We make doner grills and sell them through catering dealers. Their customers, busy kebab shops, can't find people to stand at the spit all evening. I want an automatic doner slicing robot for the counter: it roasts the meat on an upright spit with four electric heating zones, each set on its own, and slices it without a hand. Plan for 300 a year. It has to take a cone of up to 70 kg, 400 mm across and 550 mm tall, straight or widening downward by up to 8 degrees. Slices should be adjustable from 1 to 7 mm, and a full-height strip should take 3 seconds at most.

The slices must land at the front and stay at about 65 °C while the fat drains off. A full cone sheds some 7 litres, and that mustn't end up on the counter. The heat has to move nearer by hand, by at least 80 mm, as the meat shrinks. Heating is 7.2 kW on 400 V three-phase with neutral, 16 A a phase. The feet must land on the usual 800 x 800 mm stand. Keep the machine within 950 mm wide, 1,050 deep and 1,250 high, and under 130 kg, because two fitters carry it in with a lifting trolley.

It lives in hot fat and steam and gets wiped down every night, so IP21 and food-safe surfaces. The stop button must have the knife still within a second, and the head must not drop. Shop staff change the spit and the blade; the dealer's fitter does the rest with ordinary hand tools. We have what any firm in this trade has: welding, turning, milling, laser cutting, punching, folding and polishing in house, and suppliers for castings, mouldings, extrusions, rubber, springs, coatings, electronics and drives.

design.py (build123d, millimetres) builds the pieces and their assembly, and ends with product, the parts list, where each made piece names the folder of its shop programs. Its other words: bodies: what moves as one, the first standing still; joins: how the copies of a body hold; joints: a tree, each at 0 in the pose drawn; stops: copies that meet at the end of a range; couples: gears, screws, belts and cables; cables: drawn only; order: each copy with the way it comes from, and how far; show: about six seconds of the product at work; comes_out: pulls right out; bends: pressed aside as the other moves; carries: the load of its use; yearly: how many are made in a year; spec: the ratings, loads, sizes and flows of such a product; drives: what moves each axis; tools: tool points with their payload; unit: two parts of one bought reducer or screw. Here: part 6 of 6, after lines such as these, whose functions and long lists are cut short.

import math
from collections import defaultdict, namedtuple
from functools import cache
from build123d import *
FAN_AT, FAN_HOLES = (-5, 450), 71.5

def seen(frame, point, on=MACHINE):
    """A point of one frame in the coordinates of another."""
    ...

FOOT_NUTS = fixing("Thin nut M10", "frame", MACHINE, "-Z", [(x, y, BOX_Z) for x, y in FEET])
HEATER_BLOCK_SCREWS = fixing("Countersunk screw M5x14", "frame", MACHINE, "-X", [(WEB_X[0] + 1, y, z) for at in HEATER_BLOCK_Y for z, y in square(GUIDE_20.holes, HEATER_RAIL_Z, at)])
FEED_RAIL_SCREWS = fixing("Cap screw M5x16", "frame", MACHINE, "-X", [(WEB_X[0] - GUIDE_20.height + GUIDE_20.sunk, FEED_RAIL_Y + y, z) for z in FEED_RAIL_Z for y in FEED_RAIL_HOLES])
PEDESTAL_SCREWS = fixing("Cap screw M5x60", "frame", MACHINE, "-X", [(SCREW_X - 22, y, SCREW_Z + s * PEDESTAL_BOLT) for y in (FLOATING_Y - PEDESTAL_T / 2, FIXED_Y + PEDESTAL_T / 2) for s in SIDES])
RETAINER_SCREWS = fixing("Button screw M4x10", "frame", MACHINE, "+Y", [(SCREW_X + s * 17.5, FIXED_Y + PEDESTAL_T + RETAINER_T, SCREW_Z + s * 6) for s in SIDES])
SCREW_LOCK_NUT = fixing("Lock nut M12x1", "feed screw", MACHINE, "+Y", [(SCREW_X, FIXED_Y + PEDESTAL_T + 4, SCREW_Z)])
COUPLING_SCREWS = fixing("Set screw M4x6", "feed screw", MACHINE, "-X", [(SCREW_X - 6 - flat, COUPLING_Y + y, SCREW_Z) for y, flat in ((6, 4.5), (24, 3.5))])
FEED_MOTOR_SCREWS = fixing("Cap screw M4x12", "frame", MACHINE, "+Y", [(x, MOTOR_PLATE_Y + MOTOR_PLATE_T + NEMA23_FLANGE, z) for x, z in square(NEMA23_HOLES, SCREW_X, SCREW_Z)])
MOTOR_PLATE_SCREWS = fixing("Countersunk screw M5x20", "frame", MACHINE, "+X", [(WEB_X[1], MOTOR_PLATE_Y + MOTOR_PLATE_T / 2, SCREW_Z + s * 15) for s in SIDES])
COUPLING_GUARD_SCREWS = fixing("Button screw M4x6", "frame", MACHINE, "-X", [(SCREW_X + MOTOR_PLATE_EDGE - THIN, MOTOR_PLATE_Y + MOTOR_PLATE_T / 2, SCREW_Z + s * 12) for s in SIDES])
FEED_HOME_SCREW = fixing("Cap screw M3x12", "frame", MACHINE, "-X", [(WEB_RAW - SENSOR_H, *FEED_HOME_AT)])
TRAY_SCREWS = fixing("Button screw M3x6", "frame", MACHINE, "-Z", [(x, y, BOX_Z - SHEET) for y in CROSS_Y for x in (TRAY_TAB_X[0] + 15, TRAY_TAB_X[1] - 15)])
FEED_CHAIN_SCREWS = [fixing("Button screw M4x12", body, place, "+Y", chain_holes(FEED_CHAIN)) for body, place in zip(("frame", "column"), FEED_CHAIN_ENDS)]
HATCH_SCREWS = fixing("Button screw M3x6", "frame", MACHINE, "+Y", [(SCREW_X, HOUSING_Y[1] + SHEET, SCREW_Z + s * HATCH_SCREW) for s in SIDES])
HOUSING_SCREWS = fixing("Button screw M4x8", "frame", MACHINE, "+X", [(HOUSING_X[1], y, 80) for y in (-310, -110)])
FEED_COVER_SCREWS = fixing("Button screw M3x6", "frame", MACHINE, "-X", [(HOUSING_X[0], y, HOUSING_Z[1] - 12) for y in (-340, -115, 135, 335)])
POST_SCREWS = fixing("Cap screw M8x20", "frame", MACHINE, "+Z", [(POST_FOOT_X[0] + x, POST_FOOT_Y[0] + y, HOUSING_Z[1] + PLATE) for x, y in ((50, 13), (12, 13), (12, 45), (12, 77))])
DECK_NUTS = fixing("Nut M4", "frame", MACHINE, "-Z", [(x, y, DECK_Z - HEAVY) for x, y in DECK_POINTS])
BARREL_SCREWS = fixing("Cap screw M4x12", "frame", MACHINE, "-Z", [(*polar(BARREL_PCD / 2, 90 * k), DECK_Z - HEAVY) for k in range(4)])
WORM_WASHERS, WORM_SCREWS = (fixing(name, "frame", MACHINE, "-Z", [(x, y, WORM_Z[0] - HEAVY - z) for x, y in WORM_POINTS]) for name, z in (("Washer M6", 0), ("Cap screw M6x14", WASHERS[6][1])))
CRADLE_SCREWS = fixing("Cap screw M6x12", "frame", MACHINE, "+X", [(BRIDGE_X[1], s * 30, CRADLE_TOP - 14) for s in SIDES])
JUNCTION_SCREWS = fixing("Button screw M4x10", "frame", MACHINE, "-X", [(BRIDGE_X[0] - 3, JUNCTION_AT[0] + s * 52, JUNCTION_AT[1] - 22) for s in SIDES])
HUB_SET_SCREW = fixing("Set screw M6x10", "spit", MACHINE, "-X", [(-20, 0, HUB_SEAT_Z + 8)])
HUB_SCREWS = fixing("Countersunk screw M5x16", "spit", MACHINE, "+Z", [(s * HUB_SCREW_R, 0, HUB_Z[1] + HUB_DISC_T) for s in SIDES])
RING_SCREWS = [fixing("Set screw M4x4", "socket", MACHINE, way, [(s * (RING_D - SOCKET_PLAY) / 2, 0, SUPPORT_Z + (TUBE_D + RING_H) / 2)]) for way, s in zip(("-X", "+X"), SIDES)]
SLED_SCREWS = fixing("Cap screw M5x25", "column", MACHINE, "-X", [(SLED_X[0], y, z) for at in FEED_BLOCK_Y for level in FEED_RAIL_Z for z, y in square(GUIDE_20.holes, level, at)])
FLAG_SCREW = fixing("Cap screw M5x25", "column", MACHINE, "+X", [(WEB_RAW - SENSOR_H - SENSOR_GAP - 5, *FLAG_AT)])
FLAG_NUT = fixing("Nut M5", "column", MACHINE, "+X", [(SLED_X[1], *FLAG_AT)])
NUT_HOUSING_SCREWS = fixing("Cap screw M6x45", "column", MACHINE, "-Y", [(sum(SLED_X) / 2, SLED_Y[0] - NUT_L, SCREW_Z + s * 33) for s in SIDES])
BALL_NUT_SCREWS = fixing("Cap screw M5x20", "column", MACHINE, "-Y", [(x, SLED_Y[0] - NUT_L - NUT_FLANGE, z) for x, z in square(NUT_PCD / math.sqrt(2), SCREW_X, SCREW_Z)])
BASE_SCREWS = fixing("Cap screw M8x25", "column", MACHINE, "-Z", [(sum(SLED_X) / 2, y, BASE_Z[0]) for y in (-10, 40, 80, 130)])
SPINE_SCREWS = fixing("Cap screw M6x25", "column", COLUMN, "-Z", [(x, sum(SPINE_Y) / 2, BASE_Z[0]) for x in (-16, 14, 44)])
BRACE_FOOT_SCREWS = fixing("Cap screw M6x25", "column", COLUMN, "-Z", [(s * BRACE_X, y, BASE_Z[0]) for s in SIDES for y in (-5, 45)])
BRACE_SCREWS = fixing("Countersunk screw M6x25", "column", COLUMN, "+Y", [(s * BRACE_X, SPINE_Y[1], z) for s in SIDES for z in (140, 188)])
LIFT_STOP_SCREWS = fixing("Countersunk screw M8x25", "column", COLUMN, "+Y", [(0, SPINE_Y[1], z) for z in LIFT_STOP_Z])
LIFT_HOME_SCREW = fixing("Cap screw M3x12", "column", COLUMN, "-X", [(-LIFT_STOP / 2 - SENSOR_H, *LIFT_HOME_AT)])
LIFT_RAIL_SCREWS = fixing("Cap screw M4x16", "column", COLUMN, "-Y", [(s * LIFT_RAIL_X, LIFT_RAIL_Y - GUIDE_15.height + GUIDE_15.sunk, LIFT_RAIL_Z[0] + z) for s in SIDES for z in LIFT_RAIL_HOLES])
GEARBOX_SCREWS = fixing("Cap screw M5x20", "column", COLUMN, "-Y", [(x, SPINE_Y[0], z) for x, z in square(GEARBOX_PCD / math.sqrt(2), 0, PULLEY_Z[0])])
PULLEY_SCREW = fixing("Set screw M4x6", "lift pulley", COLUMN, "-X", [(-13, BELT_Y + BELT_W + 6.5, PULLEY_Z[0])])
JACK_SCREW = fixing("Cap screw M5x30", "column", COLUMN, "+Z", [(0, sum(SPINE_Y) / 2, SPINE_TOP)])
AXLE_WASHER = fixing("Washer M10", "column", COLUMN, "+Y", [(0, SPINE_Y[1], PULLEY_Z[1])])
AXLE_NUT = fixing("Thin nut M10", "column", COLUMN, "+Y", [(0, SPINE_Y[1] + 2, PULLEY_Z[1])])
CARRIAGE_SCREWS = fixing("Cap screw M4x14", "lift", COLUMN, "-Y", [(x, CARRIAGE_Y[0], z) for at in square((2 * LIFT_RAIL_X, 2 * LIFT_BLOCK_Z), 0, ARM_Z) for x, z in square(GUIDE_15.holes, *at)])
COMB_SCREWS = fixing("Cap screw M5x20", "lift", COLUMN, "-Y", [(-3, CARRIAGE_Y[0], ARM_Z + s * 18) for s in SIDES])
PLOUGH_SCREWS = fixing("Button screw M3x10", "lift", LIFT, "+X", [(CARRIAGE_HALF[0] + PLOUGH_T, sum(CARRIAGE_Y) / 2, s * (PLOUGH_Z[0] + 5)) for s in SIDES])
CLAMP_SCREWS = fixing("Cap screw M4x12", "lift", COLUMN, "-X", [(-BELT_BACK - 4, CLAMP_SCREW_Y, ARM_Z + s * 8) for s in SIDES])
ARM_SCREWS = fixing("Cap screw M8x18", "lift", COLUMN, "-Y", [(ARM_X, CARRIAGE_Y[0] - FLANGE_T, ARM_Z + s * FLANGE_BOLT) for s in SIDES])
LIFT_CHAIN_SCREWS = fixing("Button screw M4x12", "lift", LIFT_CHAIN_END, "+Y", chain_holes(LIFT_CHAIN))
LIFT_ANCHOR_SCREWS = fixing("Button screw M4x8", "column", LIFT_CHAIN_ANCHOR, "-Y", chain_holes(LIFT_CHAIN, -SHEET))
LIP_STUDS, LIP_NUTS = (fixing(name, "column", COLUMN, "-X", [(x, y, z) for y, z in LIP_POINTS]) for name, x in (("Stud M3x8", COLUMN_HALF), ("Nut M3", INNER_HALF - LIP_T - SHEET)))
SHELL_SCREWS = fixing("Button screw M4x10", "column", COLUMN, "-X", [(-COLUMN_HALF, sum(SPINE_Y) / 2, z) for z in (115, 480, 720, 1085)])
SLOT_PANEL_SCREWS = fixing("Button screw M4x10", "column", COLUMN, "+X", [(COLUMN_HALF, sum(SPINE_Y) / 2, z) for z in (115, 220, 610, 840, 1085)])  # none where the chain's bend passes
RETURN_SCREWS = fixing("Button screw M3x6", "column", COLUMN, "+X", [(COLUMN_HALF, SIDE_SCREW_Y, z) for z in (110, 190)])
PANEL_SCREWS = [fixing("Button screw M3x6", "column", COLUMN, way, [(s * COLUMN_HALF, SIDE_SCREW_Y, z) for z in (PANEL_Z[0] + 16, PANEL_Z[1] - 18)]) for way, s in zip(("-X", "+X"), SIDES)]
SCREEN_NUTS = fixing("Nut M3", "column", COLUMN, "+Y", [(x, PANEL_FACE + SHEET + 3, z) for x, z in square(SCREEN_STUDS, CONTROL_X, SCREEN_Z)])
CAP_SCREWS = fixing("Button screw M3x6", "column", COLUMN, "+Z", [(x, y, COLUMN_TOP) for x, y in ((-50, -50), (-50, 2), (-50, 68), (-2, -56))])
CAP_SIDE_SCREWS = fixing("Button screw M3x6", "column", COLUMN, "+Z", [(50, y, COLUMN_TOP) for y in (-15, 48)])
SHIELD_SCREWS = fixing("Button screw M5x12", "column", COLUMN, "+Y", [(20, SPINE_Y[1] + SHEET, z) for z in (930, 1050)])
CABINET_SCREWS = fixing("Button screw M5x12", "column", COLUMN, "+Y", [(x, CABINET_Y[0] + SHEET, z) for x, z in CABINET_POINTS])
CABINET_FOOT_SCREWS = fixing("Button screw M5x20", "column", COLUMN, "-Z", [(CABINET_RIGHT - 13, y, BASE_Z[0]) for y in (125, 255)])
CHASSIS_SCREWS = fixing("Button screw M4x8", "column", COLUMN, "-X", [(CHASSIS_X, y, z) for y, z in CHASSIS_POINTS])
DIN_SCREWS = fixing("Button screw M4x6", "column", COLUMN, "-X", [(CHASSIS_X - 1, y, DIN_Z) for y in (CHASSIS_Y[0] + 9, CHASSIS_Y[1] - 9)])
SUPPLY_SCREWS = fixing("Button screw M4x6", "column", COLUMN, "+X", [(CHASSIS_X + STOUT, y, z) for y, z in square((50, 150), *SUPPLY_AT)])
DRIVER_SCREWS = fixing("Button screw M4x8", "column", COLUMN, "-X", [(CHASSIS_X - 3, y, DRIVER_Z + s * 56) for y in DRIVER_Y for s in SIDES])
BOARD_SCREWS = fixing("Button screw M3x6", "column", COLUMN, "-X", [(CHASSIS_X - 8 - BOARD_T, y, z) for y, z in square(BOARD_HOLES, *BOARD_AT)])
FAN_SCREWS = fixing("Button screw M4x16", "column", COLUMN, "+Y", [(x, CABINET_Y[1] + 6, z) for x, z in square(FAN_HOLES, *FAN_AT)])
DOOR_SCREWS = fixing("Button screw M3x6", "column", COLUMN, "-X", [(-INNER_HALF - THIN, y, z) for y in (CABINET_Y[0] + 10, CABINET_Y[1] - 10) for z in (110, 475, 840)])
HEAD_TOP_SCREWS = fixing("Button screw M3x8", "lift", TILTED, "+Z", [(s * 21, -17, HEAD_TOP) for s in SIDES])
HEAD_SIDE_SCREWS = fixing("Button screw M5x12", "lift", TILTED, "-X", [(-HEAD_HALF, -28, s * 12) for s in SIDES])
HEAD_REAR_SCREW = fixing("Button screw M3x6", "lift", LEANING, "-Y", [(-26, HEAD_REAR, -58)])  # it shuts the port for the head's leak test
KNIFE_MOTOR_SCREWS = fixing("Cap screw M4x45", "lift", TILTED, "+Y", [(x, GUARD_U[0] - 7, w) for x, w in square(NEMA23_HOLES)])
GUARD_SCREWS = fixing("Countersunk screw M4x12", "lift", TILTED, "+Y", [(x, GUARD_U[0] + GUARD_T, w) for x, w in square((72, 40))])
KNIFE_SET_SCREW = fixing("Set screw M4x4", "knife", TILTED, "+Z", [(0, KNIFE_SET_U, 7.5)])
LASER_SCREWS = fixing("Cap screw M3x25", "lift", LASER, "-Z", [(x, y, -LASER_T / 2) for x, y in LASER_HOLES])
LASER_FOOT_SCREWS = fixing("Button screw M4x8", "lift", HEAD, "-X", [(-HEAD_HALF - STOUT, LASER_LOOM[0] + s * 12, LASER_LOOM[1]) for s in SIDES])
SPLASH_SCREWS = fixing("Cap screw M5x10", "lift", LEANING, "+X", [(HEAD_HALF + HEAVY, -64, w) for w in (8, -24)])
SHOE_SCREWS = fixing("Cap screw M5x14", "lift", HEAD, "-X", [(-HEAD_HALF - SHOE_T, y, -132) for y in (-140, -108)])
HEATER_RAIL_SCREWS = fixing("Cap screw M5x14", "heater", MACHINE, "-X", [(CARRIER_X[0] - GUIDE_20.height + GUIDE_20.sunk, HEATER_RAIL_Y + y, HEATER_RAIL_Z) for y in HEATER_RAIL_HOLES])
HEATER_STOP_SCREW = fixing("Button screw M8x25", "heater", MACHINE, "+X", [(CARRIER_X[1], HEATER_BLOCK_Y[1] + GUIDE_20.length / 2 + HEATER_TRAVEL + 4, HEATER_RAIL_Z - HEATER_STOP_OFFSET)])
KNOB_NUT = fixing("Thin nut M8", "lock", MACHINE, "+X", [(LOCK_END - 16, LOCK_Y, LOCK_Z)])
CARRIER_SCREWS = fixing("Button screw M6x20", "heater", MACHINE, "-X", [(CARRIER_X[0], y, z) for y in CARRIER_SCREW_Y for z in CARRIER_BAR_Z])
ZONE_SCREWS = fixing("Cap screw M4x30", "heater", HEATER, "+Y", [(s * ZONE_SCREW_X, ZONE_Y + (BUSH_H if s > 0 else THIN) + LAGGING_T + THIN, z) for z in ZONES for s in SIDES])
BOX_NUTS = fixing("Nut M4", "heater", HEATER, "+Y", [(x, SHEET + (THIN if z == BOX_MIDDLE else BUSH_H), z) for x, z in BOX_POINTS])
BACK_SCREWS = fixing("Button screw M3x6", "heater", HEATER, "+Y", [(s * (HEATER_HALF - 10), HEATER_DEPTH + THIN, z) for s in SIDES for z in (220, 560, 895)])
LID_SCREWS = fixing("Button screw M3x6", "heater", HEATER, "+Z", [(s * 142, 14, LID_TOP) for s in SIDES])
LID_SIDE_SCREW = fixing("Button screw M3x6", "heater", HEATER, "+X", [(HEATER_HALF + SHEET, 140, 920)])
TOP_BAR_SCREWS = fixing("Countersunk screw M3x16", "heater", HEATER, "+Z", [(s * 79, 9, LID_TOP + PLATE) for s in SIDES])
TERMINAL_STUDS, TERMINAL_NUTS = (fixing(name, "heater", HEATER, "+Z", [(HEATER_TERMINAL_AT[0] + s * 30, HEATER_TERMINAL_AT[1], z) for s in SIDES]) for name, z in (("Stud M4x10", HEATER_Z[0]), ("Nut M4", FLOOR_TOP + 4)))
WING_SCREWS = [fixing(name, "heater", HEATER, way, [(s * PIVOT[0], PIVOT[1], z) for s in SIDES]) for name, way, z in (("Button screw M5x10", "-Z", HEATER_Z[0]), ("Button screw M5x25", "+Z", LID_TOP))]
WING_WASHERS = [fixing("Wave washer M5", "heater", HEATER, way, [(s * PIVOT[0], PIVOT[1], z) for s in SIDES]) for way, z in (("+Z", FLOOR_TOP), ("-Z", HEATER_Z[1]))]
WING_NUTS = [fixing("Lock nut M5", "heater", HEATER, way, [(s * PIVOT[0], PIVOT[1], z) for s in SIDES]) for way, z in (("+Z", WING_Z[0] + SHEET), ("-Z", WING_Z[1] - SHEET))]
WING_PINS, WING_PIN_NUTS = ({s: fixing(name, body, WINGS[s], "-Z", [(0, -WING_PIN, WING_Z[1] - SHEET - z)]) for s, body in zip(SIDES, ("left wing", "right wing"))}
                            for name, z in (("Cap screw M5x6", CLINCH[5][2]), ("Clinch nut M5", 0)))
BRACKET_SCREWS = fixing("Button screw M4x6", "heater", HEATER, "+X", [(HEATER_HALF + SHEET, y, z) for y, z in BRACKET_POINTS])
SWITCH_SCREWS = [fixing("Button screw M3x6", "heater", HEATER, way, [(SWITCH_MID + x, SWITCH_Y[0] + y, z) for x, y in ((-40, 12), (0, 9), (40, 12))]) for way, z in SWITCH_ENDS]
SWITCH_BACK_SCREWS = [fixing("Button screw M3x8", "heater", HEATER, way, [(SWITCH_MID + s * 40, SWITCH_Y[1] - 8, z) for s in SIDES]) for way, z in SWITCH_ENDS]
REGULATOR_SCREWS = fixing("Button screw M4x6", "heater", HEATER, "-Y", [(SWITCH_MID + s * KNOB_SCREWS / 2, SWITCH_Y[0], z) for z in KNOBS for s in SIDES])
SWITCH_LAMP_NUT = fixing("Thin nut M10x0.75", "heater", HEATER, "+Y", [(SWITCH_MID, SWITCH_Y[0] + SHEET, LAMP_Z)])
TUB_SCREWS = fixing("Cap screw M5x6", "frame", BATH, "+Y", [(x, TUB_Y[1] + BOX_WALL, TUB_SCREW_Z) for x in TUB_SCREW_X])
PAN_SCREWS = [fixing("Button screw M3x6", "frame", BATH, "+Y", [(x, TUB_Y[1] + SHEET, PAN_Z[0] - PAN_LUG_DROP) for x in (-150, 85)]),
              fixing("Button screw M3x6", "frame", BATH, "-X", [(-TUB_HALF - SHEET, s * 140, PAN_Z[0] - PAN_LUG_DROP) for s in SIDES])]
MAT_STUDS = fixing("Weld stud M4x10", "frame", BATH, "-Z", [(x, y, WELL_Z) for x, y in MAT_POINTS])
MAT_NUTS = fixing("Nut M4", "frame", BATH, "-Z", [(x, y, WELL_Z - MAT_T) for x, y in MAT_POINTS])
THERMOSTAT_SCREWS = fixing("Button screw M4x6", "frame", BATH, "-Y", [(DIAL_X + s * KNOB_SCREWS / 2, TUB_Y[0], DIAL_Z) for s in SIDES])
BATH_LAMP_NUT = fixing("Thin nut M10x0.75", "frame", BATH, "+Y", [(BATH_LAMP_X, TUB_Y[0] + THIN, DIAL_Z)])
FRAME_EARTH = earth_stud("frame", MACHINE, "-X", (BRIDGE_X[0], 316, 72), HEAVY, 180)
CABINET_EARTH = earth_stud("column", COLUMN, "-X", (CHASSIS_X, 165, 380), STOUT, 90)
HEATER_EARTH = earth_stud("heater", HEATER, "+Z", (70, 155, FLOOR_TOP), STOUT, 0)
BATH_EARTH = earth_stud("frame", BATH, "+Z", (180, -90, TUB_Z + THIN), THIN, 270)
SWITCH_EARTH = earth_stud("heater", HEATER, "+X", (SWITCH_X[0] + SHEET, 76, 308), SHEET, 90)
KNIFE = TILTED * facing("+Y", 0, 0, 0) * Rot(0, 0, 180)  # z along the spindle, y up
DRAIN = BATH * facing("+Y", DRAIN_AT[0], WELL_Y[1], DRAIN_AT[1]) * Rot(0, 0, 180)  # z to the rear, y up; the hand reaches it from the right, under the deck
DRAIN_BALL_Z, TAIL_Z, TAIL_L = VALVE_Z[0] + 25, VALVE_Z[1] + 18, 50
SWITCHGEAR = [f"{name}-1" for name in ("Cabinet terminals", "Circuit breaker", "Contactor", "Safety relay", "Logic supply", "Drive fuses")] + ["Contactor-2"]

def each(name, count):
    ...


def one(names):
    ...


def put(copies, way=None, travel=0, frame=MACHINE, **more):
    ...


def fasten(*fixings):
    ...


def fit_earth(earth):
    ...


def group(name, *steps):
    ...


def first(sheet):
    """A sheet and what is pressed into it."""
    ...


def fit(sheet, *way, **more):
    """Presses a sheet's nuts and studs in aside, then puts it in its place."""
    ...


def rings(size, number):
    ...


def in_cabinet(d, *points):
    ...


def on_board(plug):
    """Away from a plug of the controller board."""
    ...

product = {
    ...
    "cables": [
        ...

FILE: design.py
        in_cabinet(3, *[(FAN_AT[0], 332, z) for z in (FAN_AT[1] + 40, 580, 680, 735)], (-6, 308, 766), *on_board("fan")[::-1]),
    ],
    "order": [
        put(each("Cross tube", 2) + one("Foot stub")),
        put(each("Foot bush", 5), "+Z", 40),
        put("Feed plate-1", "+Z", 60),
        put(each("Gusset", 2), "+Z", 200),
        put("Post seat-1", "-X", 80),
        *fit("Bridge", "+Z", 200),
        *fit_earth(FRAME_EARTH),
        *fasten(FOOT_NUTS),
        put(each("Levelling foot", 5), "-Z", 80),
        put("Grommet 26-1", "+X", 20),
        put("Junction box-1", "-X", 90),
        *fasten(JUNCTION_SCREWS),
        put(each("Heater block", 2), "+X", 60),
        *fasten(HEATER_BLOCK_SCREWS),
        put(each("Feed rail", 2), "-X", 60),
        *fasten(FEED_RAIL_SCREWS),
        put(each("Feed block", 4), "-Y", 520),
        put("Feed home sensor-1", "-X", 60),
        *fasten(FEED_HOME_SCREW),
        group("fixed bearing", put("Bearing block-1"), put(rings(7001, 1), "+Y", 30), put(rings(7001, 2), "+Y", 30), put("Bearing retainer-1", "+Y", 30), *fasten(RETAINER_SCREWS), put("Feed buffer-1", "-Y", 30)),
        group("floating bearing", put("Bearing block-2"), put(rings(6001, 1), "-Y", 30), put("Feed buffer-2", "+Y", 30)),
        group("ball screw", put(one("Ball screw, Ball nut")), put("Nut housing-1", "+Y", 330), *fasten(BALL_NUT_SCREWS), put("@fixed bearing", "+Y", 70), put("Screw spacer-1", "+Y", 40),
              *fasten(SCREW_LOCK_NUT), put("Coupling-1", "+Y", 30), put("@floating bearing", "-Y", 50), put("Screw circlip-1", "-Y", 30)),
        put("@ball screw", "-X", 100),
        *fasten(PEDESTAL_SCREWS),
        put("Motor plate-1", path=[[0, 5, 0], [-80, 0, 0]]),
        *fasten(MOTOR_PLATE_SCREWS),
        put(one("Feed motor, Feed rotor"), "+Y", 150),
        put(FEED_MOTOR_SCREWS.copies, "+Y", 120),
        *fasten(COUPLING_SCREWS),
        put("Coupling guard-1", "-X", 80),
        *fasten(COUPLING_GUARD_SCREWS),
        put("Feed carriage-1", "-X", 80),
        *fasten(SLED_SCREWS, NUT_HOUSING_SCREWS),
        *fit("Low housing", "+Z", 200),
        group("feed cover", *first("Feed cover"), put("Feed brush-1", "-Z", 20)),
        put("@feed cover", "+Y", 730),
        put("Motor hatch-1", "+Y", 20),
        *fasten(HOUSING_SCREWS, FEED_COVER_SCREWS, HATCH_SCREWS),
        group("deck", *first("Deck"), put("Deck back-1", "+Y", 20), put("Slice slide-1", "+Z", 60), put(each("Slide end", 2), "+Z", 60)),
        put("@deck", path=[[0, 0, 12], [60, 0, 0], [0, 0, 100]]),
        *fasten(DECK_NUTS),
        group("spit shaft", put("Spit shaft-1"), put(rings(6004, 2), "-Z", 130)),
        group("spit bearing", put("Spit housing-1"), put("@spit shaft", "+Z", 140), put(rings(6004, 1), "-Z", 100), put("Spit circlip-1", "-Z", 90), put("Spit seal-1", "+Z", 40),
              put(one("Worm key, Hub key"), "+X", 50), put("Deck gasket-1", "-Z", 120)),
        put("@spit bearing", "+Z", 200),
        *fasten(BARREL_SCREWS),
        put(one("Worm reducer, Worm wheel, Spit motor, Worm"), "-Z", 140),
        *fit("Reducer cradle", path=[[0, 0, -4], [-3, 0, 0], [0, 0, -100]]),
        *fasten(CRADLE_SCREWS, WORM_WASHERS, WORM_SCREWS),
        put("Hub-1", "+Z", 100),
        put(HUB_SET_SCREW.copies, "-X", 60),
        put("Hub disc-1", "+Z", 50),
        *fasten(HUB_SCREWS),
        group("spit", put("Spit-1"), put("Spit collar-1", "-Z", 150)),
        put("@spit", "+Z", 60),
        group("lift drive", put(one("Lift gearbox, Gearbox shaft, Lift servo, Servo rotor")), put("Drive pulley-1", "-Y", 40), *fasten(PULLEY_SCREW)),
        group("spine", put("Spine-1"), put(each("Lift rail", 2), "-Y", 40), *fasten(LIFT_RAIL_SCREWS), put(each("Lift block", 4), "+Z", 400), put(each("Lift stop", 2), "-Y", 40),
              *fasten(LIFT_STOP_SCREWS), put("Lift buffer-1", "+Z", 20), put("Lift buffer-2", "-Z", 20), put("Lift home sensor-1", "-X", 60), *fasten(LIFT_HOME_SCREW), put("Grommet 20-1", "+Y", 20),
              put("@lift drive", "+Y", 60), *fasten(GEARBOX_SCREWS), put("Idler axle-1", "-Y", 50), *fasten(JACK_SCREW, AXLE_WASHER, AXLE_NUT), put(one("Idler pulley, Idler bearing"), "-Y", 40),
              put("E-clip-1", "-X", 70), put("Belt-1", in_place="wound"), put("Belt comb-1", "-Y", 50), put("Belt clamp-1", path=[[-1, 0, 0], [0, -50, 0]]), *fasten(CLAMP_SCREWS),
              put("Lift carriage-1", "-Y", 40), *fasten(CARRIAGE_SCREWS, COMB_SCREWS), put(each("Plough", 2), "+X", 20), *fasten(PLOUGH_SCREWS),
              put("Column base-1", "-Z", 30), put(each("Spine brace", 2), "-Y", 160),
              *fasten(SPINE_SCREWS, BRACE_FOOT_SCREWS, BRACE_SCREWS, FLAG_NUT, FLAG_SCREW), put("Feed chain end-2", "-Z", 20), *fasten(FEED_CHAIN_SCREWS[1])),
        group("control panel", *first("Control panel"), put(one("Touchscreen, Screen glass"), "+Y", 50), *fasten(SCREEN_NUTS), put(one("Stop button collar, Stop mushroom"), "-Y", 30),
              put("Stop contact block-1", "+Y", 50), put("Start button-1", "-Y", 30), put("Start contact block-1", "+Y", 50)),
        group("slot panel", *first("Slot panel"), put("Slot brush-1", "-X", 30), put("Lip strip-1", "-X", 30), *fasten(LIP_NUTS)),
        group("chassis", *first("Mounting plate"), *fit_earth(CABINET_EARTH), put("DIN rail-1", "-X", 30), *fasten(DIN_SCREWS), put(SWITCHGEAR, "-X", 120),
              put("Drive supply-1", "-X", 80), *fasten(SUPPLY_SCREWS), put(each("Stepper driver", 2) + one("Servo driver, Knife driver"), "-X", 80), *fasten(DRIVER_SCREWS),
              put("Controller board-1", "-X", 80), *fasten(BOARD_SCREWS)),
        group("cabinet", *first("Cabinet"), *fit("Cabinet floor", "-Z", 20), put("Grommet 24-1", "+X", 20), put("Cable duct-1", "+X", 40), put("Cabinet lid-1", "+Z", 20),
              put("Floor cable grip-1", "-Z", 20), put("Lift chain anchor-1", "-Z", 600), *fasten(LIFT_ANCHOR_SCREWS)),
        group("column", put("@spine"), *fit("Column shell", "-Y", 180), *fasten(SHELL_SCREWS), put("@control panel", "-Y", 80), put("@slot panel", "+X", 80),
              *fasten(SLOT_PANEL_SCREWS, RETURN_SCREWS, *PANEL_SCREWS), put("Arm grommet-1", "+Y", 60), put("Lift chain end-1", "+Y", 60), *fasten(LIFT_CHAIN_SCREWS),
              put("Shield-1", path=[[0, 15, 0], [220, 0, 0]]), *fasten(SHIELD_SCREWS), put("@cabinet", "+Y", 300), put(CABINET_SCREWS.copies, "+Y", 280), put(each("Blanking plug", 3), "+Y", 20), *fasten(CABINET_FOOT_SCREWS),
              put("@chassis", path=[[0, -15, 0], [-130, 0, 0]]), *fasten(CHASSIS_SCREWS), put("Fan-1", path=[[0, -18, 0], [-120, 0, 0]]), put("Fan filter-1", "+Y", 20), *fasten(FAN_SCREWS),
              put("Cabinet door-1", "-X", 20), *fasten(DOOR_SCREWS), put("Column cap-1", "+Z", 20), *fasten(CAP_SCREWS, CAP_SIDE_SCREWS)),
        put("@column", "-X", 200),
        *fasten(BASE_SCREWS),
        group("chain tray", *first("Chain tray"), put("Feed chain end-1", "+Z", 50), *fasten(FEED_CHAIN_SCREWS[0])),
        put("@chain tray", "-Z", 60),
        *fasten(TRAY_SCREWS),
        group("spindle", put("Spindle-1"), put(rings(6002, 2), "-Z", 50, KNIFE), put("Bearing spacer-1", "-Z", 40, KNIFE), put(rings(6002, 1), "-Z", 30, KNIFE),
              put("Preload spring-1", "-Z", 20, KNIFE), put("Spindle circlip-1", "-Z", 20, KNIFE)),
        group("cutter", put("Spindle block-1"), put("Bearing shim-1", "+Z", 40, KNIFE), put("@spindle", "+Z", 60, KNIFE), put("Spindle seal-1", "+Z", 30, KNIFE), put(one("Knife motor, Knife rotor"), "-Z", 40, KNIFE),
              *fasten(KNIFE_MOTOR_SCREWS, KNIFE_SET_SCREW), put("Knife plug-1", "-Z", 40, KNIFE)),
        group("laser", *first("Laser bracket"), put("Laser sensor-1", "-Z", 30), *fasten(LASER_SCREWS)),
        group("arm", put("Arm-1"), put("Arm flange-1", "+Y", 30), *fit("Left cheek", "+X", 30), *fit("Head hood", "+X", 30), put("Head belly-1", "+X", 100), *fit("Right cheek", "+X", 30),
              put("@cutter", "+Z", 190, KNIFE), *fasten(HEAD_TOP_SCREWS, HEAD_SIDE_SCREWS, HEAD_REAR_SCREW), put("Head gasket-1", "+Z", 30, KNIFE), put("Blade guard-1", "+Z", 30, KNIFE), *fasten(GUARD_SCREWS),
              put("Blade-1", "+Z", 30, KNIFE), put("Blade screw-1", "+Z", 30, KNIFE), put("Side plate-1", "+X", 60), *fasten(SPLASH_SCREWS), put("Shoe-1", "-Z", 80), *fasten(SHOE_SCREWS),
              put("@laser", "-X", 60), *fasten(LASER_FOOT_SCREWS), put("Laser grommet-1", "-X", 80)),
        put("@arm", "-Y", 500),
        *fasten(ARM_SCREWS),
        group("carrier", put("Heater carrier-1"), put("Carrier cover-1", "-X", 30), put("Stop dowel-1", "-X", 40), put("Heater rail-1", "-X", 60), *fasten(HEATER_RAIL_SCREWS)),
        put("@carrier", path=[[0, -300, 0], [60, 0, 0], [0, -500, 0]]),
        *fasten(HEATER_STOP_SCREW),
        group("switch box", *first("Switch box"), *fit_earth(SWITCH_EARTH), put(each("Regulator", 4) + each("Regulator spindle", 4), "+Y", 90), *fasten(REGULATOR_SCREWS), put(each("Knob", 4), "-Y", 30), put("Pilot lamp-1", "-Y", 40),
              *fasten(SWITCH_LAMP_NUT), group("switch back", *first("Switch back"), put("Conduit elbow-1", "+Y", 20), put("Conduit nut-1", "-Y", 30), put("Conduit-1", "-X", 20), put("Conduit nut-3", "-X", 20)),
              put("@switch back", "+Y", 40)),
        group("glass", put("Glass-1"), put("Glass gasket-1", "-X", 30), put("Glass gasket-2", "+X", 30)),
        group("heater", *first("Heater case"), put(each("Carrier bar", 2), path=[[40, 0, 0], [0, 200, 0]]), *fit("Heater floor", "-Z", 20), put("Lock bracket-1", "-Z", 20), put("Inlet baffle-1", path=[[0, 30, 0], [0, 0, 750]]), *fit_earth(HEATER_EARTH),
              put(each("Glass rail", 2), "-Y", 50), put("Glass sill-1", "-Y", 50), put("Element box-1", "+Y", 200), put(each("Slide bush", 4), "+Y", 200), *fasten(BOX_NUTS),
              put(each("Element carrier", 4) + each("Element coil", 4), "-Y", 140), put(each("Slide bush", 8)[4:], "+Y", 140), put("Lagging-1", "+Y", 140), put(each("Lagging sleeve", 8), "+Y", 140), *fasten(ZONE_SCREWS),
              put("Heater terminals-1", "+Z", 750), *fasten(TERMINAL_NUTS),
              put(one("Top bracket, Bottom bracket"), "+X", 40), *fasten(BRACKET_SCREWS), put("@switch box", "+X", 140), *fasten(*SWITCH_SCREWS, *SWITCH_BACK_SCREWS),
              put("Conduit nut-2", path=[[-50, 0, 0], [0, 80, 0]]),
              group("heater back", put("Heater back-1"), put("Heater gland-1", "+Y", 20), put("Gland nut-1", "-Y", 20)), put("@heater back", "+Y", 20), *fasten(BACK_SCREWS),
              put("@glass", "+Z", 750), put("Heater lid-1", "+Z", 40), *fasten(LID_SCREWS, LID_SIDE_SCREW), put("Top bar-1", "+Z", 20), *fasten(TOP_BAR_SCREWS),
              *fit("Left wing", "-Y", 80), *fit("Right wing", "-Y", 80), put(WING_WASHERS[0].copies + WING_WASHERS[1].copies, "-Y", 60), *fasten(*WING_SCREWS),
              *[put(nuts.copies, path=[[0, 0, z], [0, -160, 0]]) for nuts, z in zip(WING_NUTS, (15, -30))], *fasten(*WING_PINS.values())),
        put("@heater", path=[[100, 0, 0], [0, 400, 0]]),
        *fasten(CARRIER_SCREWS),
        group("top support", put("Top support-1"), put("Support cap-1", "+X", 20), put("Post foot-1", "-Z", 20), put("Post brace-1", "-X", 60), put("Brace cap-1", "-X", 60)),
        put("@top support", "+Z", 900),
        *fasten(POST_SCREWS),
        group("socket", put("Socket-1"), put("Socket bush-1", "-Z", 40), put("Socket ring-1", "+Z", 40), *fasten(*RING_SCREWS)),
        put("@socket", "+Z", 200),
        put("Socket screw-1", "+Y", 20),
        put("Lock rod-1", "+X", 500),
        *fasten(KNOB_NUT),
        put("Lock knob-1", "+X", 40),
        group("pan", put("Hot plate-1"), put("Well front-1", "-Y", 20), put("Well back-1", "+Y", 20), put("Bulb pocket-1", "-Y", 100), put("Drain socket-1", "+Y", 20), *fasten(MAT_STUDS),
              put("Water pan-1", "+Z", 20), put("Overflow pipe-1", "-Z", 30), put("Pan front-1", "-Y", 20), put("Pan back-1", "+Y", 20), put(each("Pan lug", 4), "-Z", 20),
              put("Bath heater-1", "-Z", 30), *fasten(MAT_NUTS), put("Thermostat bulb-1", "-Y", 100)),
        group("bath", *first("Bath box"), *fit_earth(BATH_EARTH), put(each("Bath foot", 4), "-Z", 20), put("Bath gland-1", "+Y", 20), put("Gland nut-2", path=[[0, -20, 0], [0, 0, 60]]),
              put(one("Thermostat, Thermostat spindle"), path=[[0, 30, 0], [0, 0, 70]]), *fasten(THERMOSTAT_SCREWS), put("Dial-1", "-Y", 30), put("Pilot lamp-2", "-Y", 40),
              put(BATH_LAMP_NUT.copies, path=[[0, 30, 0], [0, 0, 60]]), put("@pan", "+Z", 90), *fasten(*PAN_SCREWS), put(one("Drain valve, Drain lever"), "+Y", 30), put("Drain tail-1", "+Y", 20)),
        put("@bath", "-Y", 320),
        put(TUB_SCREWS.copies, path=[[0, 140, 0], [0, 0, -35]]),
        group("perforated plate", put("Perforated plate-1"), put("Plate rib-1", "-Z", 20)),
        put("@perforated plate", "+Z", 80),
    ],
    "show": [
        {"move": {"feed": -150, "lift": 40}, "seconds": 1.5},
        {"move": {"spit": 25, "feed": -130, "knife": 1440}, "seconds": 0.6},
        {"move": {"lift": -475, "feed": -70, "knife": 6480}, "seconds": 1.8},
        {"move": {"feed": -150, "knife": 7920}, "seconds": 0.8},
        {"move": {"lift": 40, "spit": 50}, "seconds": 1.6},
    ],
    "spec": {"grams": 115000, "size": [825, None, 1120], "volts": 400, "watts": 7200, "ip": 21,
             "flows": [{"of": "water", "bar": 0, "in": list(seen(DRAIN, (0, 0, 3))), "out": list(seen(DRAIN, (3 - TAIL_L, 0, TAIL_Z))), "open": {"drain": 90}, "shut": {"drain": 0}, "bore": 12}],
             "hot": {**dict.fromkeys(each("Element coil", 4), 750), **dict.fromkeys(each("Element carrier", 4), 650), **dict.fromkeys(each("Heater block", 2) + one("Heater rail"), 45), "Bath heater-1": 120}},
}
